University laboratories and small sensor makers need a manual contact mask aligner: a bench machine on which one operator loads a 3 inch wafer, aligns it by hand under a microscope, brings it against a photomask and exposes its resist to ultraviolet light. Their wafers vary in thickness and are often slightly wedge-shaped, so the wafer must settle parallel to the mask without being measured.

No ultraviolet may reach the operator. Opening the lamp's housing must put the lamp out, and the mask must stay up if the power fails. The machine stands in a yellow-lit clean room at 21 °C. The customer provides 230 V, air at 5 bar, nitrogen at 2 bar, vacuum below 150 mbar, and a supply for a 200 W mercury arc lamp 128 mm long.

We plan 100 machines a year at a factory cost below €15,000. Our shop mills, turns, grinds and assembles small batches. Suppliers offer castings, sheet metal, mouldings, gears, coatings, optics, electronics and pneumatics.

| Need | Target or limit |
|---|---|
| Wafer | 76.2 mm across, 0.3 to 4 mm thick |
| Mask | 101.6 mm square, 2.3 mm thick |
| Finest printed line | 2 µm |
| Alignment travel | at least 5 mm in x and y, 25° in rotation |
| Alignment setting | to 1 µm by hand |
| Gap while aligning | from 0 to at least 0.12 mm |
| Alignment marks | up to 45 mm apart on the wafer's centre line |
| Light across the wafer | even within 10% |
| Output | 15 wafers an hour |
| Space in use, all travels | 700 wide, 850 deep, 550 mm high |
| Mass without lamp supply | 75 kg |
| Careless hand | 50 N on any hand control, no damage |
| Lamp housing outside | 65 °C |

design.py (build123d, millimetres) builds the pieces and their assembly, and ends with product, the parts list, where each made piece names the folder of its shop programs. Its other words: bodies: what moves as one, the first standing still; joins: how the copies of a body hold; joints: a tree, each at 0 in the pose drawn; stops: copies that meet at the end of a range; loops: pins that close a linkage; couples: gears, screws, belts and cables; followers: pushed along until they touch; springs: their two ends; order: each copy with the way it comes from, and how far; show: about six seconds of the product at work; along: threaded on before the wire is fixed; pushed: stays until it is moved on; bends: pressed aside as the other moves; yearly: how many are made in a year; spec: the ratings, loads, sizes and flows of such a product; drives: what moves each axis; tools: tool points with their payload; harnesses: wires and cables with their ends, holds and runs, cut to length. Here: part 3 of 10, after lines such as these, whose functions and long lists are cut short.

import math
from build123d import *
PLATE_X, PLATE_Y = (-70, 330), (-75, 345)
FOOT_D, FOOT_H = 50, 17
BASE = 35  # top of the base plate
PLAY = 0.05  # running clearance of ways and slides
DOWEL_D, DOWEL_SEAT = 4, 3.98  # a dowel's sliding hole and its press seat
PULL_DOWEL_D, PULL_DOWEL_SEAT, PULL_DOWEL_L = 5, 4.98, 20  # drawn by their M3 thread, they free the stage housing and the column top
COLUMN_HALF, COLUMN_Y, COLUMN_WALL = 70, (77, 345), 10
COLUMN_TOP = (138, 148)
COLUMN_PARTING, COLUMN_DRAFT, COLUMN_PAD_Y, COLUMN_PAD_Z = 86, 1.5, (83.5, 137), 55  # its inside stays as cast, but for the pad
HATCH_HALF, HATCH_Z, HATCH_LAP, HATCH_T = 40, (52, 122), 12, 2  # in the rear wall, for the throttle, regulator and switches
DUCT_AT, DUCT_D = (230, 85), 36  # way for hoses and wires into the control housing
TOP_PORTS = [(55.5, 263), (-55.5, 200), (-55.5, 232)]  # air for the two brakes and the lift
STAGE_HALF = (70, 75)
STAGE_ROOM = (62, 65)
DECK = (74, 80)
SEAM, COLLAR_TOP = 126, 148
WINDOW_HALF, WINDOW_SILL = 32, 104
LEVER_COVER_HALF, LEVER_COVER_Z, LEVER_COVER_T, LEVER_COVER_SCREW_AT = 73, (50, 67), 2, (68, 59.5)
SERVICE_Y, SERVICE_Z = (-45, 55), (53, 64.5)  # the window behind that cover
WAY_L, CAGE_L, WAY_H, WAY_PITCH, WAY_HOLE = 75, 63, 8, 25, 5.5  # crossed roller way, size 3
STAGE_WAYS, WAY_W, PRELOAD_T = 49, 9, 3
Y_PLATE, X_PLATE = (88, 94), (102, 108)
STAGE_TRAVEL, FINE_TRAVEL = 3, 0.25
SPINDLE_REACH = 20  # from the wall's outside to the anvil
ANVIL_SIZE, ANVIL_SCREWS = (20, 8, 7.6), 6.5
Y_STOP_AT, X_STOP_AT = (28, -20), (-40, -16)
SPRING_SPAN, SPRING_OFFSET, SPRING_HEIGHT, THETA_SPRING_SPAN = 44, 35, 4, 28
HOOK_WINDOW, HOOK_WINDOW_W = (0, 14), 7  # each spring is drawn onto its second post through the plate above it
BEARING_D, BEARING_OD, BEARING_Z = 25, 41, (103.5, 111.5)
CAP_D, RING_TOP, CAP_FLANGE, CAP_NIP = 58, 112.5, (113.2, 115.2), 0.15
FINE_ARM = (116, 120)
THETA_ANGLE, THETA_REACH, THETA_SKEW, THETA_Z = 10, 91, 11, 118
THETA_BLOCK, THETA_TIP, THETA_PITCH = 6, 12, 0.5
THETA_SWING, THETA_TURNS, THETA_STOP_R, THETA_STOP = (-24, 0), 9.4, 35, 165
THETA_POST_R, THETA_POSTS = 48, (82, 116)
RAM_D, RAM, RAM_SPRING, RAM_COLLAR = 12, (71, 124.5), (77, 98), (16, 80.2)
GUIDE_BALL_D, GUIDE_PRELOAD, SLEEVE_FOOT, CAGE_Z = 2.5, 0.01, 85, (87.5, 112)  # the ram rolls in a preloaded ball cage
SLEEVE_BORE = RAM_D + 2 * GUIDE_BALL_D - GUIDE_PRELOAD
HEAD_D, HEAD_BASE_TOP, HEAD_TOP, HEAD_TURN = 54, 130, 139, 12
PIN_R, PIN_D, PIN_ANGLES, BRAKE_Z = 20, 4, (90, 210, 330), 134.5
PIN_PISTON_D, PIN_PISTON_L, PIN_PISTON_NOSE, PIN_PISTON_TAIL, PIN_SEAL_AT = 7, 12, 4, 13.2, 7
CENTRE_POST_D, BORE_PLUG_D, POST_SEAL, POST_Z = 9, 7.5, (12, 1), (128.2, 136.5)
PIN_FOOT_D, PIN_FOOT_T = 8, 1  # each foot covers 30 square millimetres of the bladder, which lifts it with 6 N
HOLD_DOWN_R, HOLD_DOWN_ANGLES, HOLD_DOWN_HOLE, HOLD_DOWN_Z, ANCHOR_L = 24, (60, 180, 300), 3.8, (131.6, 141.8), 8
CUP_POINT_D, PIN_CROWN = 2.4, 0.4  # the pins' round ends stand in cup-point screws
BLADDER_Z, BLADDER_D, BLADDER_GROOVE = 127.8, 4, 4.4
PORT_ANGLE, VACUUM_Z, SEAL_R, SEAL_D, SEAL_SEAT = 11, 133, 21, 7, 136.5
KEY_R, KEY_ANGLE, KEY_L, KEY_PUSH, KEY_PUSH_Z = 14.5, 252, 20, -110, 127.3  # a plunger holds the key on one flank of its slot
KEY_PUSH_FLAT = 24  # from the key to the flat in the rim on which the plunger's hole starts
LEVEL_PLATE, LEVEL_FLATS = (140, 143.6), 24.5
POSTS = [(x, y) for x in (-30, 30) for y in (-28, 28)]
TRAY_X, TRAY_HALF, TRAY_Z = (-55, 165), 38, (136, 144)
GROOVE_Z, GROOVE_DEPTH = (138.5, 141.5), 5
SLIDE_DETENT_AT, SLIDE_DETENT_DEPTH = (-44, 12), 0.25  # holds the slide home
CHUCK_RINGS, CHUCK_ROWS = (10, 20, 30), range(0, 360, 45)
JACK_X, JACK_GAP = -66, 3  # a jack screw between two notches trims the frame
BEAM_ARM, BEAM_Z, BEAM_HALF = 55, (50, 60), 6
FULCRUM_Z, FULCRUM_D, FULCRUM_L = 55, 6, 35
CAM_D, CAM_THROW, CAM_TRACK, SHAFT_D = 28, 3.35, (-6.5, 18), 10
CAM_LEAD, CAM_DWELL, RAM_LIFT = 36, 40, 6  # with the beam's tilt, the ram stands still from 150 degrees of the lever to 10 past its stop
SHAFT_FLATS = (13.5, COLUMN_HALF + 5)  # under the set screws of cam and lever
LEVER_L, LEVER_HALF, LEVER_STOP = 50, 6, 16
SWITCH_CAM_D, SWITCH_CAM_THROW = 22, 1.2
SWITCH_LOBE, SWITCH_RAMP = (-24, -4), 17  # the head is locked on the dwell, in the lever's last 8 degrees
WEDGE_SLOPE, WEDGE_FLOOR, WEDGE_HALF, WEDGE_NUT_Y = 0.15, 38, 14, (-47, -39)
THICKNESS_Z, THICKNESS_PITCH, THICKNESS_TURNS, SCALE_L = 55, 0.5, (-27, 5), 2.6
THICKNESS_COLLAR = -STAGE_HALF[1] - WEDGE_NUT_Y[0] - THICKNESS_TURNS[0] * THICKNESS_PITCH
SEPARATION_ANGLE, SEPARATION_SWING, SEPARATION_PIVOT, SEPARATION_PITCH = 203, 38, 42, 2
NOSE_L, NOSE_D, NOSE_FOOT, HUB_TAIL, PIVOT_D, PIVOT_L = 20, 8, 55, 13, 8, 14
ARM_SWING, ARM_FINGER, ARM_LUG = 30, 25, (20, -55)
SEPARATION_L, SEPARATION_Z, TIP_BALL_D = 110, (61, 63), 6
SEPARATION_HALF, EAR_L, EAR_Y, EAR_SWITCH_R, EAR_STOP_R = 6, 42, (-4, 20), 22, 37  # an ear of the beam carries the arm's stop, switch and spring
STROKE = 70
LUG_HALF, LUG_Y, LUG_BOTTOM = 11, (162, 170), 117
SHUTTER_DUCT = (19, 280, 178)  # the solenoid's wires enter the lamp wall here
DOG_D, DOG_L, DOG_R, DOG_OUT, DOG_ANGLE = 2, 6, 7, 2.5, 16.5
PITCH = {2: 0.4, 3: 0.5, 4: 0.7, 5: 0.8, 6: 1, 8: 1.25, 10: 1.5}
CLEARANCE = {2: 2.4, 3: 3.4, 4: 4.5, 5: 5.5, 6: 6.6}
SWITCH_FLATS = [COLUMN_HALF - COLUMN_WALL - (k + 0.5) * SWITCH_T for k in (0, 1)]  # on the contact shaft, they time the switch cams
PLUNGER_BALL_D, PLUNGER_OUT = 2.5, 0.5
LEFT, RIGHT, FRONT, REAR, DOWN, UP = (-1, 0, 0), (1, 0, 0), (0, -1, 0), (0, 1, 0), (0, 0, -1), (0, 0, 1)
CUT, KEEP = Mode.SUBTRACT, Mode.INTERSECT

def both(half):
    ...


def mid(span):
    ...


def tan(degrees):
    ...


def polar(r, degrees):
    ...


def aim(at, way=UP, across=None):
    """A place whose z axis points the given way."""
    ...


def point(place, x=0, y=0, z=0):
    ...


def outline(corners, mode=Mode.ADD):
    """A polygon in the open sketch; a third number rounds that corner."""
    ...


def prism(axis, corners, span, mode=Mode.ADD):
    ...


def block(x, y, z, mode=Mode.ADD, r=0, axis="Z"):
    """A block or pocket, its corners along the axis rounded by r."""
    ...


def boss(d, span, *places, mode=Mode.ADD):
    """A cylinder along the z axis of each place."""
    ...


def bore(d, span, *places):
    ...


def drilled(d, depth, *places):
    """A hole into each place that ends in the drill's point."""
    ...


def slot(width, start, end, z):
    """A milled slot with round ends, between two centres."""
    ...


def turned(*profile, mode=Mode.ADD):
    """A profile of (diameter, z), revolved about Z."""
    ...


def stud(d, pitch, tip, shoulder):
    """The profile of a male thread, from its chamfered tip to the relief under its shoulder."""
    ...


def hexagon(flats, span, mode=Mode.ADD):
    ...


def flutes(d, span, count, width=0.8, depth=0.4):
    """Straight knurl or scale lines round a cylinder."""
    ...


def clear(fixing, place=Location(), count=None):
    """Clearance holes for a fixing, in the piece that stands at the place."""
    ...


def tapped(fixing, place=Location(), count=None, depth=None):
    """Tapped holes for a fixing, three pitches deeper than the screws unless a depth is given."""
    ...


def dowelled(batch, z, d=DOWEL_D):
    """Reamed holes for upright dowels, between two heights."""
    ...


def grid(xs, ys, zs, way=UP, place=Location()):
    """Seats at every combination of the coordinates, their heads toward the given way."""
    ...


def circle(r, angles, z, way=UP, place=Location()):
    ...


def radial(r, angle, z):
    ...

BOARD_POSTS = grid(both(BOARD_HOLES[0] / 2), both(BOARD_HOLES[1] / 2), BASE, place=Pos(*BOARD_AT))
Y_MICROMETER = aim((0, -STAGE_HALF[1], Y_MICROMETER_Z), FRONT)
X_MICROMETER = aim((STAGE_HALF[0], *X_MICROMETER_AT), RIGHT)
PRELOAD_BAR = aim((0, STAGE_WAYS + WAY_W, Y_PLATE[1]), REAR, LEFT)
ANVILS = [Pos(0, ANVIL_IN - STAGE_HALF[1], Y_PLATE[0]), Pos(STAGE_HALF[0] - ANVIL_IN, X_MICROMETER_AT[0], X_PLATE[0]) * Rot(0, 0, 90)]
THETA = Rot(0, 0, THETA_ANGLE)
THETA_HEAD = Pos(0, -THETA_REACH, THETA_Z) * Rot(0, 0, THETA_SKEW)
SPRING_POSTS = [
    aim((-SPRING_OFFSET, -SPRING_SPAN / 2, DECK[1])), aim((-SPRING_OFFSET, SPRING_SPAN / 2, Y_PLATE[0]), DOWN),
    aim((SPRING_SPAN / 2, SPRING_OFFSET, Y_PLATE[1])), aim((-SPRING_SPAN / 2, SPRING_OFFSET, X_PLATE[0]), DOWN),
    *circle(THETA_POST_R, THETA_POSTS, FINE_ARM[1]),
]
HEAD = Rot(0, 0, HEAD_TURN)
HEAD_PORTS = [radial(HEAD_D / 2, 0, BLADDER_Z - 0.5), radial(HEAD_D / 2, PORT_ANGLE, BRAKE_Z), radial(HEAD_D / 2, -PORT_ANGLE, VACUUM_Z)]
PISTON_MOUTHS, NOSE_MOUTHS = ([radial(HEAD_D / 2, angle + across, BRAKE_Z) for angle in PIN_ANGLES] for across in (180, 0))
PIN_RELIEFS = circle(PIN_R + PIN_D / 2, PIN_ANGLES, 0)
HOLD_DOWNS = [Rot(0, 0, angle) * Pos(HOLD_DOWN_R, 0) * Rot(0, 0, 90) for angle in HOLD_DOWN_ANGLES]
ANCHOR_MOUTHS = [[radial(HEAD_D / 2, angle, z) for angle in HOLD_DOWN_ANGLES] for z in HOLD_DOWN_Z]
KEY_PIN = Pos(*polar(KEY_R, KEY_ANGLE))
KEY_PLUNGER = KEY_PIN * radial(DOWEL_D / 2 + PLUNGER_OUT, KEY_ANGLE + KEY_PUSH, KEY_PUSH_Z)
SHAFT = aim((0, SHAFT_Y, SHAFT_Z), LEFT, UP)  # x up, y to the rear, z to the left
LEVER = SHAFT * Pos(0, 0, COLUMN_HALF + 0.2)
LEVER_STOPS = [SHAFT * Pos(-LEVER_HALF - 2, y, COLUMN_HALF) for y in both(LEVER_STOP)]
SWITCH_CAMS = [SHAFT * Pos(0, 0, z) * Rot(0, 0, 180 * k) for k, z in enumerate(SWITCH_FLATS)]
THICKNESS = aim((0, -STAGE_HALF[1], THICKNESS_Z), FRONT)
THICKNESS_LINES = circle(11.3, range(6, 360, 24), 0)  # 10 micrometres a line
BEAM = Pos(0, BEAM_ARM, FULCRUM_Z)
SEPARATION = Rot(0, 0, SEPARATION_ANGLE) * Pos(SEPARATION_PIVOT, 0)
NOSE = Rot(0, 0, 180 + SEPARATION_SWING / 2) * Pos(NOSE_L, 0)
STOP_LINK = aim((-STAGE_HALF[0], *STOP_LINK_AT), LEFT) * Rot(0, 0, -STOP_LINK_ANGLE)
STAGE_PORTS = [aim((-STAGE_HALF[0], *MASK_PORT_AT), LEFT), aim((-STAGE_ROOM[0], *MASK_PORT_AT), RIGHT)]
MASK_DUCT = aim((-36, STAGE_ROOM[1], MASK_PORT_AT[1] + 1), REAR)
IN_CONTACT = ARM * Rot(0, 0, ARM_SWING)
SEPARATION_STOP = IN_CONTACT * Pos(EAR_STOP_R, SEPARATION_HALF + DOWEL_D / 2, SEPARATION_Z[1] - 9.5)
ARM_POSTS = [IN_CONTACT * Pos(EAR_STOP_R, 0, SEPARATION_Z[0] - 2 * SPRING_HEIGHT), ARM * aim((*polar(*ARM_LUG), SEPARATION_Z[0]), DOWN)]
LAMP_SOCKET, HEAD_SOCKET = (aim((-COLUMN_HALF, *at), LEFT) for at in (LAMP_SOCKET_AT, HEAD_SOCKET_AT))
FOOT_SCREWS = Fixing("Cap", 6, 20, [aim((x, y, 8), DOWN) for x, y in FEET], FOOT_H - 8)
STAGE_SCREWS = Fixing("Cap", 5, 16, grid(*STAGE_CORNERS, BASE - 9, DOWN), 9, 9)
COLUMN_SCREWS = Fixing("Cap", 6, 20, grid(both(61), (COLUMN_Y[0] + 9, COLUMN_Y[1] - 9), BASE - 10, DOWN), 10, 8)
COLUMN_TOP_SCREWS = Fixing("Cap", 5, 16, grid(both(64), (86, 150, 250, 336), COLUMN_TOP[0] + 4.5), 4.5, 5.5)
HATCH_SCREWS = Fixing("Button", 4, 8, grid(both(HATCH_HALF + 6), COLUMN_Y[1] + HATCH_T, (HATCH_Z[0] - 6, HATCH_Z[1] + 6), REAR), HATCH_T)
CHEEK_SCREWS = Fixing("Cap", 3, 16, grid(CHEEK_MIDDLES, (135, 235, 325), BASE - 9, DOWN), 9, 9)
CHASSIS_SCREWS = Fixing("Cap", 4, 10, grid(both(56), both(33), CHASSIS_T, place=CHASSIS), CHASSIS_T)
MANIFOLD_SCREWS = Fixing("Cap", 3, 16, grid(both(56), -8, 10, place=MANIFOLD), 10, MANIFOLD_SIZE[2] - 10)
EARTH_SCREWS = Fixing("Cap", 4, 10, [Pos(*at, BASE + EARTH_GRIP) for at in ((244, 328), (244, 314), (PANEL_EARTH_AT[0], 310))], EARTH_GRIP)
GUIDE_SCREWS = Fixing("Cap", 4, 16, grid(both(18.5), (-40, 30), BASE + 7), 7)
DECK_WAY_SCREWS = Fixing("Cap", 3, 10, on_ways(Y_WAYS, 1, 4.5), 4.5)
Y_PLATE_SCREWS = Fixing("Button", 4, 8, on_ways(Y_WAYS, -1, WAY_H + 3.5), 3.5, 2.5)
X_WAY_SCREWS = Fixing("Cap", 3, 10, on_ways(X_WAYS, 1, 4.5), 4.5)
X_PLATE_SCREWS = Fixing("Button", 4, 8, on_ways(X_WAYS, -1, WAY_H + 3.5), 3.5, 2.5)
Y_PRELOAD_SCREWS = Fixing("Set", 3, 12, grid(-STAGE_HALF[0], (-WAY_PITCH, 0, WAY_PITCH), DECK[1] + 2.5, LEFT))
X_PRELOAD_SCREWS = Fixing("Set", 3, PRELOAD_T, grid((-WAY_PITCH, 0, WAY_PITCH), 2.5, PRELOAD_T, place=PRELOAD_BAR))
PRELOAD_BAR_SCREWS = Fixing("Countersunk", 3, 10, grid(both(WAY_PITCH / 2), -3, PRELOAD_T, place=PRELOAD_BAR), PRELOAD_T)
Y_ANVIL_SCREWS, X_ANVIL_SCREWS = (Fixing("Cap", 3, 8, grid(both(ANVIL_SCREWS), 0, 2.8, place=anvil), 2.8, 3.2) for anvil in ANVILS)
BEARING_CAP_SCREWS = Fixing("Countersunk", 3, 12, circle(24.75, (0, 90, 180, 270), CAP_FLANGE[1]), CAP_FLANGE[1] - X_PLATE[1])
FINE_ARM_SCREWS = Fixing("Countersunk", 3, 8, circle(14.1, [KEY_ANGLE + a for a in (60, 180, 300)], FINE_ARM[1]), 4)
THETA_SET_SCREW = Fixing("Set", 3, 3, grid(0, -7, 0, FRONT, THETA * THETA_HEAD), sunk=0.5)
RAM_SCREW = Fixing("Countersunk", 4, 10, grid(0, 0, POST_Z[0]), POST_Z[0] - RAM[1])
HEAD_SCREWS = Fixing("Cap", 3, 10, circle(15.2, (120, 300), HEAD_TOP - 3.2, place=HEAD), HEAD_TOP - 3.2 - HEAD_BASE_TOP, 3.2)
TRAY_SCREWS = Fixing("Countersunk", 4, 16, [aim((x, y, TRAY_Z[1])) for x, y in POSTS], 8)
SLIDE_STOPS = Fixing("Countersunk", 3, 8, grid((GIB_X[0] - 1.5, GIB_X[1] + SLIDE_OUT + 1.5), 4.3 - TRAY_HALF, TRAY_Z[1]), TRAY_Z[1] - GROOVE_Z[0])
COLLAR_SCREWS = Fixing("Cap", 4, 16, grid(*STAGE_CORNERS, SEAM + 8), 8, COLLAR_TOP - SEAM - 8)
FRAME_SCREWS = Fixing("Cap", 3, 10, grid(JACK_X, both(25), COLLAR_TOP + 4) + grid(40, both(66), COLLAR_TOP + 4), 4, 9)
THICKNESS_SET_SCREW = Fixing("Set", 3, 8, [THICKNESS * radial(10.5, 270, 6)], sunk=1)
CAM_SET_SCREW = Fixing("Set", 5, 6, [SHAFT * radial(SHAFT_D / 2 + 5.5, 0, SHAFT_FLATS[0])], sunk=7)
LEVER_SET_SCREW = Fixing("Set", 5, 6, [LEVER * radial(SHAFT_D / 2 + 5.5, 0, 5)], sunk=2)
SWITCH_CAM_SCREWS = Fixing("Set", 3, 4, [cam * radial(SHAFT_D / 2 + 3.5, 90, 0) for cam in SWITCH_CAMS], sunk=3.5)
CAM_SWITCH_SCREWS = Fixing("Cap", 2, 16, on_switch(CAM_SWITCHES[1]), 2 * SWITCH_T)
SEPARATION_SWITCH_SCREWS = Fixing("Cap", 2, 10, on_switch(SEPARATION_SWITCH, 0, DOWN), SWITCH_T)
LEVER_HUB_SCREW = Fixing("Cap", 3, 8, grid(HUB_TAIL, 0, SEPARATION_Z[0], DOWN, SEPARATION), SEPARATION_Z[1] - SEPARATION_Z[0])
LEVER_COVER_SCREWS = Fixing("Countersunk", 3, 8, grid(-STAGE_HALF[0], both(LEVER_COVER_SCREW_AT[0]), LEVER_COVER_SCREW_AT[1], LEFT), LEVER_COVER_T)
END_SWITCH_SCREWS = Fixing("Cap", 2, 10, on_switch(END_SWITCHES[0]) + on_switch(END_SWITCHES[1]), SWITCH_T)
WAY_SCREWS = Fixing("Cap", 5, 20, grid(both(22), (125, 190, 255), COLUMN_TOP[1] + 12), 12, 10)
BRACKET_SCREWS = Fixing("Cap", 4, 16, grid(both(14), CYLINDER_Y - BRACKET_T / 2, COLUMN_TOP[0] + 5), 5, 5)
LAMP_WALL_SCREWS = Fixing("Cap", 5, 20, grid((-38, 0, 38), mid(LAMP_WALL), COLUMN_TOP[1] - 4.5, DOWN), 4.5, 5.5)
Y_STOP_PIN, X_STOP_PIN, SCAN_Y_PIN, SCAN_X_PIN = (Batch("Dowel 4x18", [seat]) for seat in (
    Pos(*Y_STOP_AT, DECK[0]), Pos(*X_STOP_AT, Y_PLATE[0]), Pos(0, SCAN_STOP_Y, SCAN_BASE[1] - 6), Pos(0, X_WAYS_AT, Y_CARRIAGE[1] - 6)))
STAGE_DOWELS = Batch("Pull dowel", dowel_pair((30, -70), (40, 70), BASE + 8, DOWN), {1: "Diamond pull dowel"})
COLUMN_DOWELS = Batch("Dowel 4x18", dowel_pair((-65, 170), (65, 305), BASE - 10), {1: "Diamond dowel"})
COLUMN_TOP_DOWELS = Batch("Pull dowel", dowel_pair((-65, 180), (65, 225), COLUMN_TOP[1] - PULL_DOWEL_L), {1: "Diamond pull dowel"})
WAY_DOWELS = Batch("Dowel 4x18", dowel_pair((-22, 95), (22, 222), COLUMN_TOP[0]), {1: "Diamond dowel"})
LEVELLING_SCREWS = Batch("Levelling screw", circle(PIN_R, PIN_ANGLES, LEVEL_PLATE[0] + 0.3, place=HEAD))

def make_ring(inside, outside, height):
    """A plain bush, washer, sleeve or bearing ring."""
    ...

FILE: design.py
def make_rubber_foot(d, height, screw, grip):
    with BuildPart() as foot:
        turned((CLEARANCE[screw], 0), (d, 0), (0.9 * d, height, d / 16), (2.2 * screw, height), (2.2 * screw, grip), (CLEARANCE[screw], grip))
    return foot.part


# Base and column


def make_base_plate():
    with BuildPart() as plate:
        block(PLATE_X, PLATE_Y, (FOOT_H, BASE), r=3)
        chamfer(plate.edges().filter_by(Plane.XY), 0.8)
        for fixing in (STAGE_SCREWS, COLUMN_SCREWS, CHEEK_SCREWS):
            clear(fixing)
        for fixing in (FOOT_SCREWS, GUIDE_SCREWS, CHASSIS_SCREWS, MANIFOLD_SCREWS, EARTH_SCREWS):
            tapped(fixing)
        bore(3, (-8, 0), *BOARD_POSTS)
        dowelled(STAGE_DOWELS, (FOOT_H, BASE), PULL_DOWEL_SEAT)
        dowelled(COLUMN_DOWELS, (FOOT_H, BASE), DOWEL_SEAT)
    return plate.part


def column_room(z):
    """The column's inside at that height: it widens both ways from the parting."""
    inset = COLUMN_WALL + (COLUMN_TOP[0] - COLUMN_PARTING - abs(z - COLUMN_PARTING)) * tan(COLUMN_DRAFT)
    with BuildSketch(Plane((0, mid(COLUMN_Y), z))) as section:
        RectangleRounded(2 * (COLUMN_HALF - inset), COLUMN_Y[1] - COLUMN_Y[0] - 2 * inset, 26 - inset)
    return section.sketch


def make_column():
    wall = COLUMN_WALL + 3
    height, front = (BASE, COLUMN_TOP[0]), (COLUMN_Y[0], COLUMN_Y[0] + wall)
    with BuildPart() as column:
        block(both(COLUMN_HALF), COLUMN_Y, height, r=3)
        loft([column_room(z) for z in (BASE, COLUMN_PARTING, COLUMN_TOP[0])], ruled=True, mode=CUT)
        block((COLUMN_WALL - COLUMN_HALF, -35), COLUMN_PAD_Y, (COLUMN_PAD_Z, COLUMN_TOP[0]), CUT, r=10.5)  # seats the cam switches
        block(both(12), front, (BASE - 5, 68), CUT, r=4, axis="Y")  # for the beam
        block((18, 50), front, (110, 126), CUT, r=5, axis="Y")  # for the head's hoses
        block(both(HATCH_HALF), (COLUMN_Y[1] - wall, COLUMN_Y[1]), HATCH_Z, CUT, r=8.5, axis="Y")
        bore(CLEARANCE[3], (0, 30), *X_PRELOAD_SCREWS.seats)  # for the key
        bore(14, both(COLUMN_HALF), SHAFT)
        bore(DOWEL_D, (-wall, 0), *LEVER_STOPS)
        bore(DUCT_D, (-wall, 0), aim((COLUMN_HALF, *DUCT_AT), RIGHT))
        bore(10, (0, 25), MASK_DUCT)
        bore(12, (-wall, 0), LAMP_SOCKET, HEAD_SOCKET)  # M12 x 1
        dowelled(COLUMN_DOWELS, (BASE, BASE + 10))
        dowelled(COLUMN_TOP_DOWELS, (COLUMN_TOP[0] - 12, COLUMN_TOP[0]), PULL_DOWEL_D)
        for fixing in (COLUMN_SCREWS, COLUMN_TOP_SCREWS, HATCH_SCREWS):
            tapped(fixing)
        tapped(CAM_SWITCH_SCREWS, depth=COLUMN_WALL)
    return column.part


def make_hatch_cover():
    """Closes the column's service hatch"""
    with BuildPart() as cover:
        block(both(HATCH_HALF + HATCH_LAP), (COLUMN_Y[1], COLUMN_Y[1] + HATCH_T), (HATCH_Z[0] - HATCH_LAP, HATCH_Z[1] + HATCH_LAP), r=6, axis="Y")
        clear(HATCH_SCREWS)
    return cover.part


def make_column_top():
    with BuildPart() as plate:
        block(both(COLUMN_HALF), COLUMN_Y, COLUMN_TOP, r=3)
        block(both(LUG_HALF + 3.5), (LUG_Y[0] - STROKE - 1, LUG_Y[1] + 1), COLUMN_TOP, CUT, r=3.5)
        for fixing in (COLUMN_TOP_SCREWS, BRACKET_SCREWS, LAMP_WALL_SCREWS):
            clear(fixing)
        tapped(WAY_SCREWS)
        tapped(END_SWITCH_SCREWS)
        dowelled(COLUMN_TOP_DOWELS, COLUMN_TOP, PULL_DOWEL_SEAT)
        dowelled(WAY_DOWELS, COLUMN_TOP, DOWEL_SEAT)
        bore(5, COLUMN_TOP, *[Pos(*at) for at in TOP_PORTS])
        bore(6, COLUMN_TOP, Pos(*SHUTTER_DUCT[:2]))
    return plate.part


# Lift of the chuck


def make_contact_shaft():
    with BuildPart() as shaft:
        boss(SHAFT_D - 0.03, (1 - COLUMN_HALF, COLUMN_HALF + 10))
        chamfer(shaft.edges().filter_by(GeomType.CIRCLE), 0.5)
        for z in SHAFT_FLATS:
            block((SHAFT_D / 2 - 0.5, SHAFT_D), both(5), (z - 4, z + 4), CUT)
        for side, z in zip((1, -1), SWITCH_FLATS):
            block(both(5), (side * (SHAFT_D / 2 - 0.5), side * SHAFT_D), (z - 2.5, z + 2.5), CUT)
    return shaft.part


def make_contact_cam():
    """An eccentric rise runs into a dwell about the shaft's axis, on which the wafer stays against the mask."""
    heel, flank = CAM_LEAD - CAM_DWELL / 2 + 180, 180 - CAM_DWELL / 2
    with BuildPart() as cam:
        with BuildSketch(Plane.XY.offset(CAM_TRACK[0])):
            with BuildLine():
                CenterArc((0, 0), CAM_D / 2 + CAM_THROW, CAM_LEAD - CAM_DWELL, CAM_DWELL)
                rise = CenterArc(polar(CAM_THROW, CAM_LEAD), CAM_D / 2, CAM_LEAD, flank)
                back = CenterArc(polar(CAM_THROW, CAM_LEAD - CAM_DWELL), CAM_D / 2, heel, flank)
                Line(rise @ 1, back @ 0)
            make_face()
        extrude(amount=CAM_TRACK[1] - CAM_TRACK[0])
        bore(SHAFT_D, CAM_TRACK)
        tapped(CAM_SET_SCREW, SHAFT, depth=14)
    return cam.part


def make_switch_cam():
    base, top, (start, end) = SWITCH_CAM_D / 2, SWITCH_CAM_D / 2 + SWITCH_CAM_THROW, SWITCH_LOBE
    with BuildPart() as cam:
        with BuildSketch():
            with BuildLine():
                Polyline(polar(top, end), polar(base, end + SWITCH_RAMP), (0, 0), polar(base, start - SWITCH_RAMP), polar(top, start))
                CenterArc((0, 0), top, start, end - start)
            make_face()
            Circle(base)
        extrude(amount=3, both=True)
        bore(SHAFT_D, both(3))
        tapped(SWITCH_CAM_SCREWS, SWITCH_CAMS[0], 1, depth=8)
    return cam.part


def make_contact_lever():
    with BuildPart() as lever:
        with BuildSketch():
            Circle(12)
            with Locations((0, -LEVER_L / 2)):
                SlotCenterToCenter(LEVER_L, 2 * LEVER_HALF, rotation=90)
            fillet([v for v in vertices() if -12 < v.Y < -8], 3)
        extrude(amount=10)
        bore(SHAFT_D, (0, 10))
        bore(6, (0, 10), Pos(0, -LEVER_L))
        tapped(LEVER_SET_SCREW, LEVER, depth=9)
    return lever.part


def make_lever_handle():
    with BuildPart() as handle:
        turned((0, -9), *stud(6, PITCH[6], -9, 0), (10, 0), (13, 24, 2), (0, 24))
    return handle.part


def make_beam():
    """The fulcrum's axis is at the origin; the cam presses the rear end down."""
    half = (BEAM_Z[1] - BEAM_Z[0]) / 2
    with BuildPart() as beam:
        with BuildSketch(Plane.XY.offset(-half)):
            with Locations((0, -BEAM_ARM)):
                Circle(13)
            with Locations((0, 5)):
                Rectangle(2 * BEAM_HALF, 2 * BEAM_ARM + 10)
            with Locations(Pos(0, -BEAM_ARM) * IN_CONTACT * Pos(EAR_L / 2, mid(EAR_Y))):
                RectangleRounded(EAR_L, EAR_Y[1] - EAR_Y[0], 3)
            fillet([vertices().sort_by_distance((x, y - BEAM_ARM, 0))[0] for x, y in ((-BEAM_HALF, 12), (BEAM_HALF, EAR_Y[1] + 3), (13, 0))], 5)
        extrude(amount=2 * half)
        with BuildSketch(Plane(BEAM.inverse() * ARM_POSTS[0] * Pos(0, -3))):  # room for the arm's spring
            RectangleRounded(38, 14, 4.5)
        extrude(amount=2 * half, mode=CUT)
        bore(4, (-6, 0), BEAM.inverse() * ARM_POSTS[0])
        bore(DOWEL_SEAT, both(10), BEAM.inverse() * SEPARATION_STOP)
        tapped(SEPARATION_SWITCH_SCREWS, BEAM)
        bore(16, both(half), Pos(0, -BEAM_ARM))  # M16 x 2
        bore(FULCRUM_D + PLAY, both(BEAM_HALF), aim((0, 0, 0), RIGHT))
    return beam.part


def make_wedge_guide():
    with BuildPart() as guide:
        prism("X", [(-55, BASE), (63, BASE), (63, 62), (46, 62), (46, BASE + 7), (-55, BASE + 7)], both(23))
        block(both(WEDGE_HALF + PLAY), (-55, 63), (WEDGE_FLOOR, 62), CUT)
        slot(FULCRUM_D + PLAY, (-FULCRUM_L / 2, BEAM_ARM), (FULCRUM_L / 2, BEAM_ARM), (48, 62))  # the fulcrum rises and falls here
        clear(GUIDE_SCREWS)
    return guide.part


def make_wedge():
    def ramp(y):
        return FULCRUM_Z - FULCRUM_D / 2 * math.hypot(1, WEDGE_SLOPE) - WEDGE_SLOPE * (y - BEAM_ARM)

    (front, back), sole, web, rear = WEDGE_NUT_Y, WEDGE_FLOOR + PLAY, 42, COLUMN_Y[0] - THICKNESS_TURNS[1] * THICKNESS_PITCH
    with BuildPart() as wedge:
        prism("X", [(front, sole), (rear, sole), (rear, ramp(rear)), (50, ramp(50)), (50, web), (back, web), (back, 61), (front, 61)], both(WEDGE_HALF))
        block(both(BEAM_HALF + 0.2), (50, rear), (web, 60), CUT)
        bore(6, WEDGE_NUT_Y, aim((0, 0, THICKNESS_Z), REAR))  # M6 x 0.5
    return wedge.part


def make_thickness_spindle():
    """From the stage's front face, z outward. The collar runs behind the wall and stops the wedge."""
    wall, collar = STAGE_HALF[1] - STAGE_ROOM[1], THICKNESS_COLLAR
    with BuildPart() as spindle:
        turned((0, -38), *stud(6, THICKNESS_PITCH, -38, collar), (11, collar), (11, -wall - PLAY), (5.97, -wall - PLAY), (5.97, 9.5), (5, 10), (0, 10))
        block(both(3), (-3, -2.5), (3, 10), CUT)
    return spindle.part


def make_thickness_knob():
    with BuildPart() as knob:
        turned((6, 0.1), (22, 0.1), (22, 10.5), (21, 11), (6, 11))
        bore(3, (0, 11), Pos(0, 7))
        tapped(THICKNESS_SET_SCREW, THICKNESS, depth=10)
        bore(1, (0, SCALE_L), *THICKNESS_LINES)
    return knob.part


def make_separation_screw():
    """Turns in the beam's eye; the ram stands on the hardened ball in its tip."""
    with BuildPart() as screw:
        turned((0, BEAM_Z[0] - 1), (13, BEAM_Z[0] - 1), (16, BEAM_Z[0] + 0.5), (16, SEPARATION_Z[0]), (10, SEPARATION_Z[0]), (10, RAM[0] - 2.5),
               (9, RAM[0] - 2), (0, RAM[0] - 2))
        bore(TIP_BALL_D - 0.02, (RAM[0] - TIP_BALL_D, RAM[0]))
        block((4.3, 6), both(5), (SEPARATION_Z[0], 70), CUT)
    return screw.part


def make_separation_arm():
    """Keyed to the screw by a flat. Its long end meets the stop and the switch, its finger the lever's nose"""
    with BuildPart() as arm:
        with BuildSketch():
            Circle(10)
            outline([(0, -SEPARATION_HALF), (EAR_L, -SEPARATION_HALF, 2), (EAR_L, SEPARATION_HALF, 2), (0, SEPARATION_HALF)])
            for reach, angle in ((ARM_FINGER, 180), ARM_LUG):
                SlotCenterPoint(polar(reach / 2, angle), polar(reach, angle), NOSE_D)
            with BuildSketch(mode=CUT):
                Circle(5.1)
                split(bisect_by=Plane.YZ.offset(4.4), keep=Keep.BOTTOM)
            with Locations(polar(*ARM_LUG)):
                Circle(2, mode=CUT)  # M4
        extrude(amount=SEPARATION_Z[1] - SEPARATION_Z[0])
    return arm.part


def make_separation_lever():
    tip = SEPARATION_L - SEPARATION_PIVOT
    with BuildPart() as lever:
        with BuildSketch():
            Circle(9)
            outline([(0, -SEPARATION_HALF), (tip, -SEPARATION_HALF, 2), (tip, SEPARATION_HALF, 2), (0, SEPARATION_HALF)])
            Circle(PIVOT_D / 2 + 0.1, mode=CUT)
        extrude(amount=SEPARATION_Z[1] - SEPARATION_Z[0])
        clear(LEVER_HUB_SCREW, SEPARATION * Pos(0, 0, SEPARATION_Z[0]))
    return lever.part


def make_lever_hub():
    """Turns on a shoulder screw under the deck, against which a wave washer brakes it. Its nose spans the beam's whole lift"""
    low, top = SEPARATION_Z[1], DECK[0] - PLAY
    with BuildPart() as hub:
        with BuildSketch(Plane.XY.offset(low)):
            Circle(8)
            for x, y in ((HUB_TAIL, 0), point(NOSE)[:2]):
                SlotCenterPoint((x / 2, y / 2), (x, y), NOSE_D)
            fillet([v for v in vertices() if math.hypot(v.X, v.Y) < 9], 4.5)
        extrude(amount=top - low)
        boss(NOSE_D, (NOSE_FOOT, low), Pos(*point(NOSE)))
        bore(PIVOT_D + PLAY, (low, top))
        tapped(LEVER_HUB_SCREW, SEPARATION, depth=top - low)
    return hub.part


def make_lever_cover():
    """Lies flush in the housing's left wall. Its slot guides the separation lever and ends its swing."""
    def edge(angle, side):
        x, y, z = point(SEPARATION)
        return y - (STAGE_HALF[0] + x) * tan(angle) - side * (SEPARATION_HALF + 0.02) / math.cos(math.radians(angle))

    sheet = (-STAGE_HALF[0], LEVER_COVER_T - STAGE_HALF[0])
    with BuildPart() as cover:
        block(sheet, both(LEVER_COVER_HALF), LEVER_COVER_Z, r=1, axis="X")
        block(sheet, (edge(SEPARATION_ANGLE, -1), edge(SEPARATION_ANGLE - SEPARATION_SWING, 1)), (SEPARATION_Z[0] - 0.25, SEPARATION_Z[1] + 0.25), CUT)
        clear(LEVER_COVER_SCREWS)
    return cover.part


def make_stop_link():
    """Swung lower, it catches the separation lever sooner and narrows the gap."""
    with BuildPart() as link:
        with BuildSketch():
            with Locations((35, 0)):
                SlotCenterToCenter(70, 8)
            Circle(6)
            Circle(CLEARANCE[4] / 2, mode=CUT)
        extrude(amount=2)
    return link.part


# Stage


def make_stage_housing():
    (x, y), (room_x, room_y) = STAGE_HALF, STAGE_ROOM
    with BuildPart() as housing:
        block(both(x), both(y), (BASE, SEAM), r=2)
        block(both(room_x), both(room_y), (BASE, DECK[0]), CUT, r=8)
        block(both(room_x), both(room_y), (DECK[1], SEAM), CUT, r=8)
        bore(46, DECK)
        bore(6, DECK, SEPARATION)  # M6
        block(both(WINDOW_HALF), (-y, -room_y), (WINDOW_SILL, SEAM + 5), CUT, r=3.5, axis="Y")
        block(both(24), (room_y, y), (BASE - 5, 68), CUT, r=4, axis="Y")  # for the beam
        block((18, 50), (room_y, y), (110, SEAM + 6), CUT, r=5, axis="Y")  # for the head's hoses
        block((-x, LEVER_COVER_T - x), both(y), (LEVER_COVER_Z[0] - 0.2, LEVER_COVER_Z[1] + 0.2), CUT)
        block((-x, -room_x), SERVICE_Y, SERVICE_Z, CUT, r=3.2, axis="X")
        bore(12, (-12, 0), Y_MICROMETER * Pos(0, 0, 2), X_MICROMETER)
        bore(6, (-10, 0), THICKNESS)
        bore(4, (-10, 0), STOP_LINK)
        bore(5, (-10, 0), STAGE_PORTS[0])
        bore(10, (0, 25), MASK_DUCT)  # for the mask's vacuum hose
        bore(CLEARANCE[3], (0, 30), *X_PRELOAD_SCREWS.seats)  # for the key
        dowelled(Y_STOP_PIN, DECK)
        dowelled(STAGE_DOWELS, (BASE, BASE + 10), PULL_DOWEL_D)
        bore(4, (-6, 0), SPRING_POSTS[0])
        for fixing in (STAGE_SCREWS, COLLAR_SCREWS, DECK_WAY_SCREWS, LEVER_COVER_SCREWS):
            tapped(fixing)
        tapped(Y_PRELOAD_SCREWS, depth=x - room_x)
    return housing.part


def make_stage_collar():
    with BuildPart() as collar:
        block(both(STAGE_HALF[0]), both(STAGE_HALF[1]), (SEAM, COLLAR_TOP), r=2)
        chamfer(collar.edges().filter_by(Plane.XY), 0.5)
        block(both(61), both(61), (SEAM, COLLAR_TOP), CUT, r=6)
        block((40, STAGE_HALF[0]), both(61), (134, COLLAR_TOP), CUT)
        block((-STAGE_HALF[0], -61), both(11), (COLLAR_TOP - JACK_GAP, COLLAR_TOP), CUT)
        clear(COLLAR_SCREWS)
        tapped(FRAME_SCREWS)
    return collar.part


def stop_slot(at, way, travel, z):
    """The slot in which a 4 mm stop pin ends a slide's travel."""
    slot(4.5, *[(at[0] - way[0] * t, at[1] - way[1] * t) for t in (travel[0] + 0.25, travel[1] - 0.25)], z)


def make_y_plate():
    with BuildPart() as plate:
        block(both(56), both(STAGE_WAYS + WAY_W), Y_PLATE, r=8)
        bore(40, Y_PLATE)
        stop_slot(Y_STOP_AT, REAR, both(STAGE_TRAVEL + FINE_TRAVEL), Y_PLATE)
        dowelled(X_STOP_PIN, Y_PLATE, DOWEL_SEAT)
        bore(4, (-6, 0), *SPRING_POSTS[1:3])
        slot(HOOK_WINDOW_W, *[(-SPRING_OFFSET, y) for y in HOOK_WINDOW], Y_PLATE)
        for x, y, z in map(point, DECK_WAY_SCREWS.seats[:3]):  # the key reaches the rail's screws once the preload is set
            slot(4.5, (x, y), (x - 5, y), Y_PLATE)
        clear(Y_PLATE_SCREWS)
        clear(Y_ANVIL_SCREWS)
        tapped(X_WAY_SCREWS)
        tapped(PRELOAD_BAR_SCREWS)
    return plate.part


def make_preload_bar():
    """Its three set screws press the play out of the X ways"""
    with BuildPart() as bar:
        block(both(WAY_PITCH + 6), (-8, 6.5), (0, PRELOAD_T), r=1)
        clear(PRELOAD_BAR_SCREWS, PRELOAD_BAR)
        tapped(X_PRELOAD_SCREWS, PRELOAD_BAR)
    return bar.part


def make_x_plate():
    with BuildPart() as plate:
        block(both(52), both(52), X_PLATE, r=8)
        bore(BEARING_OD - 4, X_PLATE)
        bore(BEARING_OD, BEARING_Z)
        stop_slot(X_STOP_AT, RIGHT, both(STAGE_TRAVEL + FINE_TRAVEL), X_PLATE)
        bore(4, (-6, 0), SPRING_POSTS[3])
        slot(HOOK_WINDOW_W, *[(-x, SPRING_OFFSET) for x in HOOK_WINDOW], X_PLATE)
        bore(DOWEL_SEAT, X_PLATE, Pos(*polar(THETA_STOP_R, THETA_STOP)))
        bore(5, X_PLATE, *[Pos(*at) for at in POSTS])
        clear(X_PLATE_SCREWS)
        clear(X_ANVIL_SCREWS)
        tapped(BEARING_CAP_SCREWS)
    return plate.part


def make_anvil():
    width, depth, height = ANVIL_SIZE
    with BuildPart() as anvil:
        block(both(width / 2), both(depth / 2), (-height, 0))
        tapped(Y_ANVIL_SCREWS, ANVILS[0], depth=height)
    return anvil.part


def make_spring_post():
    with BuildPart() as post:
        turned((0, -4), (4, -4), (4, SPRING_HEIGHT - 0.6), (3, SPRING_HEIGHT - 0.6), (3, SPRING_HEIGHT + 0.6), (4, SPRING_HEIGHT + 0.6), (4, 6), (0, 6))
        hexagon(5.5, (0, 2))
    return post.part


def make_return_spring(span, turns, r=2.5, wire=0.8, post=3):
    """An extension spring from post to post along z, with a hook at each end."""
    eye = r - (wire + post) / 2
    body = span - 2 * (2 * eye + post)
    with BuildPart() as spring:
        with BuildLine():
            coil = Helix(body / turns, body, r, center=(0, 0, (span - body) / 2))
        with BuildSketch(Plane(coil @ 0, z_dir=coil % 0)):
            Circle(wire / 2)
        sweep(is_frenet=True)
        for end, z, way in ((0, eye, -1), (1, span - eye, 1)):
            with BuildLine():
                leg = Line(coil @ end - (0, 0, 0.75 * way * wire), (r, 0, z))
                TangentArc((r, 0, z), (-r, 0, z), tangent=(0, 0, way))
            with BuildSketch(Plane(leg @ 0)):
                Circle(wire / 2 + 0.02)
            sweep()
    return spring.part

def make_hold_down_spring():
    return make_return_spring(HOLD_DOWN_Z[1] - HOLD_DOWN_Z[0], 11, r=1.3, wire=0.35, post=DOG_D)


def make_coil_spring(r, wire, turns, span):
    rise = span[1] - span[0] - wire
    with BuildPart() as spring:
        with BuildLine():
            coil = Helix(rise / turns, rise, r, center=(0, 0, wire / 2))
        with BuildSketch(Plane(coil @ 0, z_dir=coil % 0)):
            Circle(wire / 2)
        sweep(is_frenet=True)
    return spring.part


def make_outer_ring():
    with BuildPart() as ring:
        turned((33.2, 0), (BEARING_OD, 0, 0.3), (BEARING_OD, 8, 0.3), (33.2, 8), (33.2, 6.1), (37.4, 4), (33.2, 1.9))
    return ring.part


def make_inner_ring():
    with BuildPart() as ring:
        turned((BEARING_D, 0, 0.3), (32.2, 0), (32.2, 1.9), (32.7, 1.9), (36.9, 4), (32.7, 6.1), (32.2, 6.1), (32.2, 8), (BEARING_D, 8, 0.3))
    return ring.part


def make_micrometer_sleeve():
    with BuildPart() as sleeve:
        turned((8, -8), (12, -8), (12, 0), (21, 0), (21, 7), (18, 8), (18, 36), (8, 36))
        with Locations(*grid(0, 9, list(range(21, 30)))):
            Box(4, 0.6, 0.2, mode=CUT)
    return sleeve.part


def make_micrometer_thimble():
    with BuildPart() as thimble:
        turned((6.5, 10), (8, 10), (8, 39), (18.1, 39), (18.1, 26), (19, 26), (21, 32), (21, 54), (25, 54), (25, 62), (23, 63), (6.5, 63))
        flutes(25, (54, 63), 40)
        flutes(20, (26, 30), 20, 0.25, 0.6)
    return thimble.part


def make_micrometer_spindle():
    with BuildPart() as spindle:
        turned((0, -SPINDLE_REACH), (3, -SPINDLE_REACH), (6.4, 1 - SPINDLE_REACH), (6.4, 40), (6.5, 40), (6.5, 63 + FINE_TRAVEL), (12, 63 + FINE_TRAVEL),
               (12, 92), (10, 93), (0, 93))
        flutes(12, (68, 93), 20, 0.7, 0.3)
    return spindle.part


def make_theta_sleeve():
    with BuildPart() as sleeve:
        turned((5, -10), (8, -10), (8, 0), (13, 0), (13, 5), (11, 5), (11, 28), (5, 28))
    return sleeve.part


def make_theta_thimble():
    tip = -THETA_BLOCK - THETA_TIP
    with BuildPart() as thimble:
        turned((0, tip), (4.9, tip, 2.2), (4.9, 0), (5, 0), (5, 32.7), (11.1, 32.7), (11.1, 14), (12, 14), (14.5, 20), (14.5, 32), (16, 32), (16, 53), (14, 54),
               (0, 54))
        flutes(16, (32, 54), 30, 0.6, 0.3)
        flutes(13, (14, 17), 25, 0.2, 0.6)
    return thimble.part


def make_bearing_cap():
    """Its foot stands clear of the plate, so that its screws clamp the bearing's split outer ring; the theta lever turns on its outside."""
    foot = X_PLATE[1] + CAP_NIP
    with BuildPart() as cap:
        turned((BEARING_OD, foot), (CAP_D - PLAY, foot), (CAP_D - PLAY, CAP_FLANGE[0]), (66, CAP_FLANGE[0]), (66, CAP_FLANGE[1]),
               (BEARING_OD - 4, CAP_FLANGE[1]), (BEARING_OD - 4, BEARING_Z[1]), (BEARING_OD, BEARING_Z[1]))
        clear(BEARING_CAP_SCREWS)
    return cap.part


def make_theta_lever():
    sole, post = X_PLATE[1] + PLAY, Rot(0, 0, THETA_POSTS[0] - THETA_ANGLE)
    with BuildPart() as lever:
        with BuildSketch(Plane.XY.offset(sole)):
            Circle(THETA_STOP_R)
            with Locations((0, -THETA_REACH / 2)):
                Rectangle(10, THETA_REACH)
            with Locations(post * Pos(THETA_POST_R - 10, 0)):
                SlotCenterToCenter(20, 8)
            Circle(CAP_D / 2, mode=CUT)
            with BuildLine(mode=Mode.PRIVATE):
                notch = CenterArc((0, 0), THETA_STOP_R, THETA_STOP - THETA_ANGLE - THETA_SWING[1] + 0.4, THETA_SWING[1] - THETA_SWING[0] - 0.8)
            SlotArc(notch, 4.5, mode=CUT)
        extrude(amount=RING_TOP - sole)
        boss(8, (sole, FINE_ARM[1]), post * Pos(THETA_POST_R, 0))
        bore(4, (sole, FINE_ARM[1]), post * Pos(THETA_POST_R, 0))
        with Locations(THETA_HEAD * Pos(0, THETA_BLOCK, sole - THETA_Z)):
            Box(2 * THETA_BLOCK, 13.5, 17, align=(Align.CENTER, Align.MAX, Align.MIN))
        bore(8, both(THETA_BLOCK), THETA_HEAD * aim((0, 0, 0), LEFT))
        tapped(THETA_SET_SCREW, THETA, depth=5)
    return lever.part


def make_fine_arm():
    """Lies over the theta lever and cranks round its block to meet the micrometer."""
    def at(x, y, *radius):
        return (*point(THETA_HEAD, x, y)[:2], *radius)

    post = Rot(0, 0, THETA_POSTS[1] - THETA_ANGLE)
    with BuildPart() as arm:
        with BuildSketch(Plane.XY.offset(FINE_ARM[0])):
            Circle(19)
            outline([(-7, 0), (-3, -81, 2), at(THETA_TIP, 8, 1.5), at(THETA_TIP, -5), at(THETA_TIP + 3.5, -5, 1), at(THETA_TIP + 3.5, 9.5, 2), (4, -75, 3),
                     (7, 0)])
            with Locations(post * Pos(THETA_POST_R / 2, 0)):
                SlotCenterToCenter(THETA_POST_R, 8)
            Circle(RAM_D / 2 + 0.5, mode=CUT)
        extrude(amount=FINE_ARM[1] - FINE_ARM[0])
        bore(4, FINE_ARM, post * Pos(THETA_POST_R, 0))
        bore(DOWEL_SEAT, FINE_ARM, THETA.inverse() * KEY_PIN)
        clear(FINE_ARM_SCREWS, THETA)
    return arm.part


def make_ram_sleeve():
    """Hardened and honed: the outer race of the ram's balls."""
    foot, top = SLEEVE_FOOT, FINE_ARM[0]
    with BuildPart() as sleeve:
        turned((SLEEVE_BORE, foot + 0.5), (SLEEVE_BORE + 1, foot), (20, foot), (21, foot + 0.5), (21, RAM_SPRING[1]),
               *stud(BEARING_D, 1, RAM_SPRING[1], BEARING_Z[0] + 2), (BEARING_D, BEARING_Z[0] + 2), (BEARING_D, BEARING_Z[1]), (32, BEARING_Z[1]), (32, 112),
               (35, 112), (35, top), (SLEEVE_BORE, top))
        tapped(FINE_ARM_SCREWS, depth=4.5)
    return sleeve.part


def make_ball_cage():
    length, race = CAGE_Z[1] - CAGE_Z[0], RAM_D + GUIDE_BALL_D
    with BuildPart() as cage:
        add(make_ring(race - 1.9, race + 1.9, length))
        with Locations(*[(0, 0, length / 2 + z) for z in both(10)]):
            with PolarLocations(race / 2, 8):
                Sphere(GUIDE_BALL_D / 2, rotation=(0, 0, 90))
    return cage.part


def make_sleeve_nut():
    with BuildPart() as nut:
        add(make_ring(BEARING_D, 31, 4))  # M25 x 1
        block(both(14.5), both(16), (0, 4), KEEP)
    return nut.part


def make_ram(d=RAM_D):
    """At the top of each stroke its collar pushes the ball cage back up, should that have crept down."""
    collar, top = RAM_COLLAR
    with BuildPart() as ram:
        turned((0, RAM[0]), (25, RAM[0]), (26, RAM[0] + 0.5), (26, RAM_SPRING[0]), (collar, RAM_SPRING[0], 0.8), (collar, top), (RAM_D + 0.5, top),
               (d, top + 1), (d, RAM[1] - 1.5), (RAM_D - 1, RAM[1]), (0, RAM[1]))
        tapped(RAM_SCREW)
    return ram.part


def make_head_base():
    plunger = HEAD.inverse() * KEY_PLUNGER
    with BuildPart() as base:
        boss(HEAD_D, (RAM[1], HEAD_BASE_TOP))
        with Locations(plunger * Pos(0, 0, KEY_PUSH_FLAT)):
            Box(7, 10, 10, align=(Align.CENTER, Align.CENTER, Align.MIN), mode=CUT)
        bore(4, (-DOWEL_D / 2 - PLUNGER_OUT, 10), plunger)
        bore(4.2, (10, KEY_PUSH_FLAT), plunger)
        with Locations((0, 0, BLADDER_Z - BLADDER_D / 2)):
            add(make_ring(2 * PIN_R - BLADDER_GROOVE, 2 * PIN_R + BLADDER_GROOVE, 5), mode=CUT)
        bore(PIN_FOOT_D + 0.5, (-1.4, 0), *circle(PIN_R, PIN_ANGLES, HEAD_BASE_TOP))
        bore(POST_SEAL[0] + 2 * POST_SEAL[1], (POST_Z[0], HEAD_BASE_TOP))
        bore(3, (-5, 0), HEAD_PORTS[0])
        slot(DOWEL_D + 0.1, *[polar(KEY_R + r, KEY_ANGLE - HEAD_TURN) for r in both(0.3)], (RAM[1], HEAD_BASE_TOP))
        clear(RAM_SCREW)
        tapped(HEAD_SCREWS, HEAD, depth=HEAD_BASE_TOP - RAM[1])
    return base.part


def make_bladder():
    with BuildPart() as bladder:
        Torus(PIN_R, BLADDER_D / 2)
        boss(3, (1, 4.9), radial(PIN_R, 0, -0.5))  # its stem is bonded into the port, behind the barb
    return bladder.part


def make_levelling_head():
    """Guides the three pins. Three plugged bores cross in the middle, where air at 5 bar drives a piston against each pin with 19 N.
    A relief behind each pin leaves a 60 degree vee, into which the pin is wedged."""
    height, seal = (HEAD_BASE_TOP, HEAD_TOP), Pos(*polar(SEAL_R, -PORT_ANGLE))
    with BuildPart() as head:
        boss(HEAD_D, height)
        bore(PIN_D, height, *circle(PIN_R, PIN_ANGLES, 0))
        bore(PIN_D, height, *PIN_RELIEFS)
        drilled(PIN_PISTON_D, HEAD_D / 2 + PIN_R - PIN_D / 2 - PIN_PISTON_NOSE + 0.5, *PISTON_MOUTHS)
        bore(3, (-14, 0), *NOSE_MOUTHS)
        bore(CENTRE_POST_D, (HEAD_BASE_TOP, BRAKE_Z))
        bore(PIN_FOOT_D + 0.5, (HEAD_BASE_TOP, BLADDER_Z + BLADDER_D / 2 + PIN_FOOT_T + PLAY), *circle(PIN_R, PIN_ANGLES, 0))  # stops the pins' rise
        bore(HOLD_DOWN_HOLE, height, *HOLD_DOWNS)
        bore(DOG_D, (-ANCHOR_L - 0.6, 0), *ANCHOR_MOUTHS[0])
        drilled(BORE_PLUG_D - 0.02, HEAD_D / 2 + 7.5, *PISTON_MOUTHS)  # the O-rings pass the crossing unsqueezed, and a cone leads them in
        bore(3, (-4.5, 0), *HEAD_PORTS[1:])
        drilled(2.5, HEAD_D / 2 - 7, HEAD_PORTS[1])
        drilled(2.5, HEAD_D / 2 - SEAL_R + 1.5, HEAD_PORTS[2])
        bore(SEAL_D, (SEAL_SEAT, HEAD_TOP), seal)
        bore(2, (VACUUM_Z, HEAD_TOP), seal)
        bore(4.5, height, HEAD.inverse() * KEY_PIN)
        clear(HEAD_SCREWS, HEAD)
    return head.part


def make_levelling_pin(d=PIN_D - 0.03):
    top = point(LEVELLING_SCREWS.seats[0])[2] + PIN_CROWN - BLADDER_Z - BLADDER_D / 2
    with BuildPart() as pin:
        turned((0, 0), (PIN_FOOT_D, 0, 0.5), (PIN_FOOT_D, PIN_FOOT_T), (d, PIN_FOOT_T), (d, top, 1.9), (0, top))
    return pin.part


def make_levelling_screw():
    with BuildPart() as screw:
        turned((0, 0.7), (CUP_POINT_D, 0), (CUP_POINT_D + 0.4, 0), (4, 0.6), (4, 3), (0, 3))
        hexagon(2, (1.6, 3), CUT)
    return screw.part


def make_pin_piston():
    """From its nose, which bears on the pin; its tail stops on the post in the head's middle."""
    d, groove, (back, front) = PIN_PISTON_D - 0.04, PIN_PISTON_D - 1.7, (z - PIN_SEAL_AT for z in both(0.75))
    with BuildPart() as piston:
        turned((0, -PIN_PISTON_TAIL), (1.6, -PIN_PISTON_TAIL), (1.6, -PIN_PISTON_L), (d, -PIN_PISTON_L), (d, back), (groove, back), (groove, front), (d, front),
               (d, -PIN_PISTON_NOSE - 0.3), (d - 0.6, -PIN_PISTON_NOSE), (2.8, -PIN_PISTON_NOSE), (2.8, 0), (0, 0))
    return piston.part


def make_centre_post():
    """Stops the pistons. Its flange lies in the head base and squeezes an O-ring by a quarter against the head, round its only open hole"""
    (low, top), (inside, cord), d = POST_Z, POST_SEAL, CENTRE_POST_D - 0.1
    flange, seat = inside + 2 * cord - 0.1, HEAD_BASE_TOP - 0.75 * cord
    with BuildPart() as post:
        turned((0, low), (flange, low), (flange, seat), (inside - cord, seat), (inside - cord, HEAD_BASE_TOP - PLAY), (d, HEAD_BASE_TOP - PLAY),
               (d, top - 0.6), (d - 1.2, top), (0, top))
    return post.part


def make_vacuum_seal():
    """A soft bellows, which follows the levelling plate as it tilts and sinks"""
    top = LEVEL_PLATE[0] - SEAL_SEAT
    with BuildPart() as seal:
        turned((2, 0), (SEAL_D, 0), (SEAL_D, 1), (4, 1), (6.2, 1.9), (4.6, 2.6), (6.4, top), (5.6, top), (3.8, 2.6), (5.4, 1.9), (3.2, 1), (2, 1))
    return seal.part


def make_levelling_plate():
    (low, top), ring = LEVEL_PLATE, CHUCK_RINGS[0]
    with BuildPart() as plate:
        boss(HEAD_D, LEVEL_PLATE)
        chamfer(plate.edges().sort_by(Axis.Z)[-1], 0.4)
        bore(4, LEVEL_PLATE, *circle(PIN_R, PIN_ANGLES, 0))
        bore(5, (low, low + 1.5), HEAD.inverse() * KEY_PIN)
        prism("Z", [polar(2 * LEVEL_FLATS, angle) for angle in PIN_ANGLES], LEVEL_PLATE, KEEP)
        bore(HOLD_DOWN_HOLE, LEVEL_PLATE, *HOLD_DOWNS)  # three springs of 3 N hold it down on its pins
        bore(DOG_D, (-ANCHOR_L - 0.6, 0), *ANCHOR_MOUTHS[1])
        bore(2, LEVEL_PLATE, Pos(*polar(SEAL_R, -PORT_ANGLE)))
        slot(3, polar(ring, -PORT_ANGLE), polar(SEAL_R, -PORT_ANGLE), (top - 0.6, top))
        with Locations((0, 0, top - 0.6)):  # meets the chuck's feed hole however the chuck is turned
            add(make_ring(2 * ring - 3.2, 2 * ring + 3.2, 0.6), mode=CUT)
    return plate.part


def make_tray_post():
    height = TRAY_Z[0] - X_PLATE[1]
    with BuildPart() as post:
        turned((0, -6), *stud(5, PITCH[5], -6, 0), (8, 0), (8, height), (0, height))
        bore(4, (height - 10.5, height))
    return post.part


def make_tray():
    """The guide of the transport slide; it rides on the X plate."""
    with BuildPart() as tray:
        block(TRAY_X, both(TRAY_HALF), TRAY_Z, r=2)
        bore(HEAD_D + 3, TRAY_Z)
        block((0, 54), both(21), TRAY_Z, CUT, r=6)
        for side in (-1, 1):
            block(TRAY_X, (side * (TRAY_HALF - GROOVE_DEPTH), side * TRAY_HALF), GROOVE_Z, CUT)
        bore(4, TRAY_Z, Pos(*SLIDE_DETENT_AT))
        clear(TRAY_SCREWS)
        clear(SLIDE_STOPS)
        tapped(SLIDE_STOPS)
    return tray.part
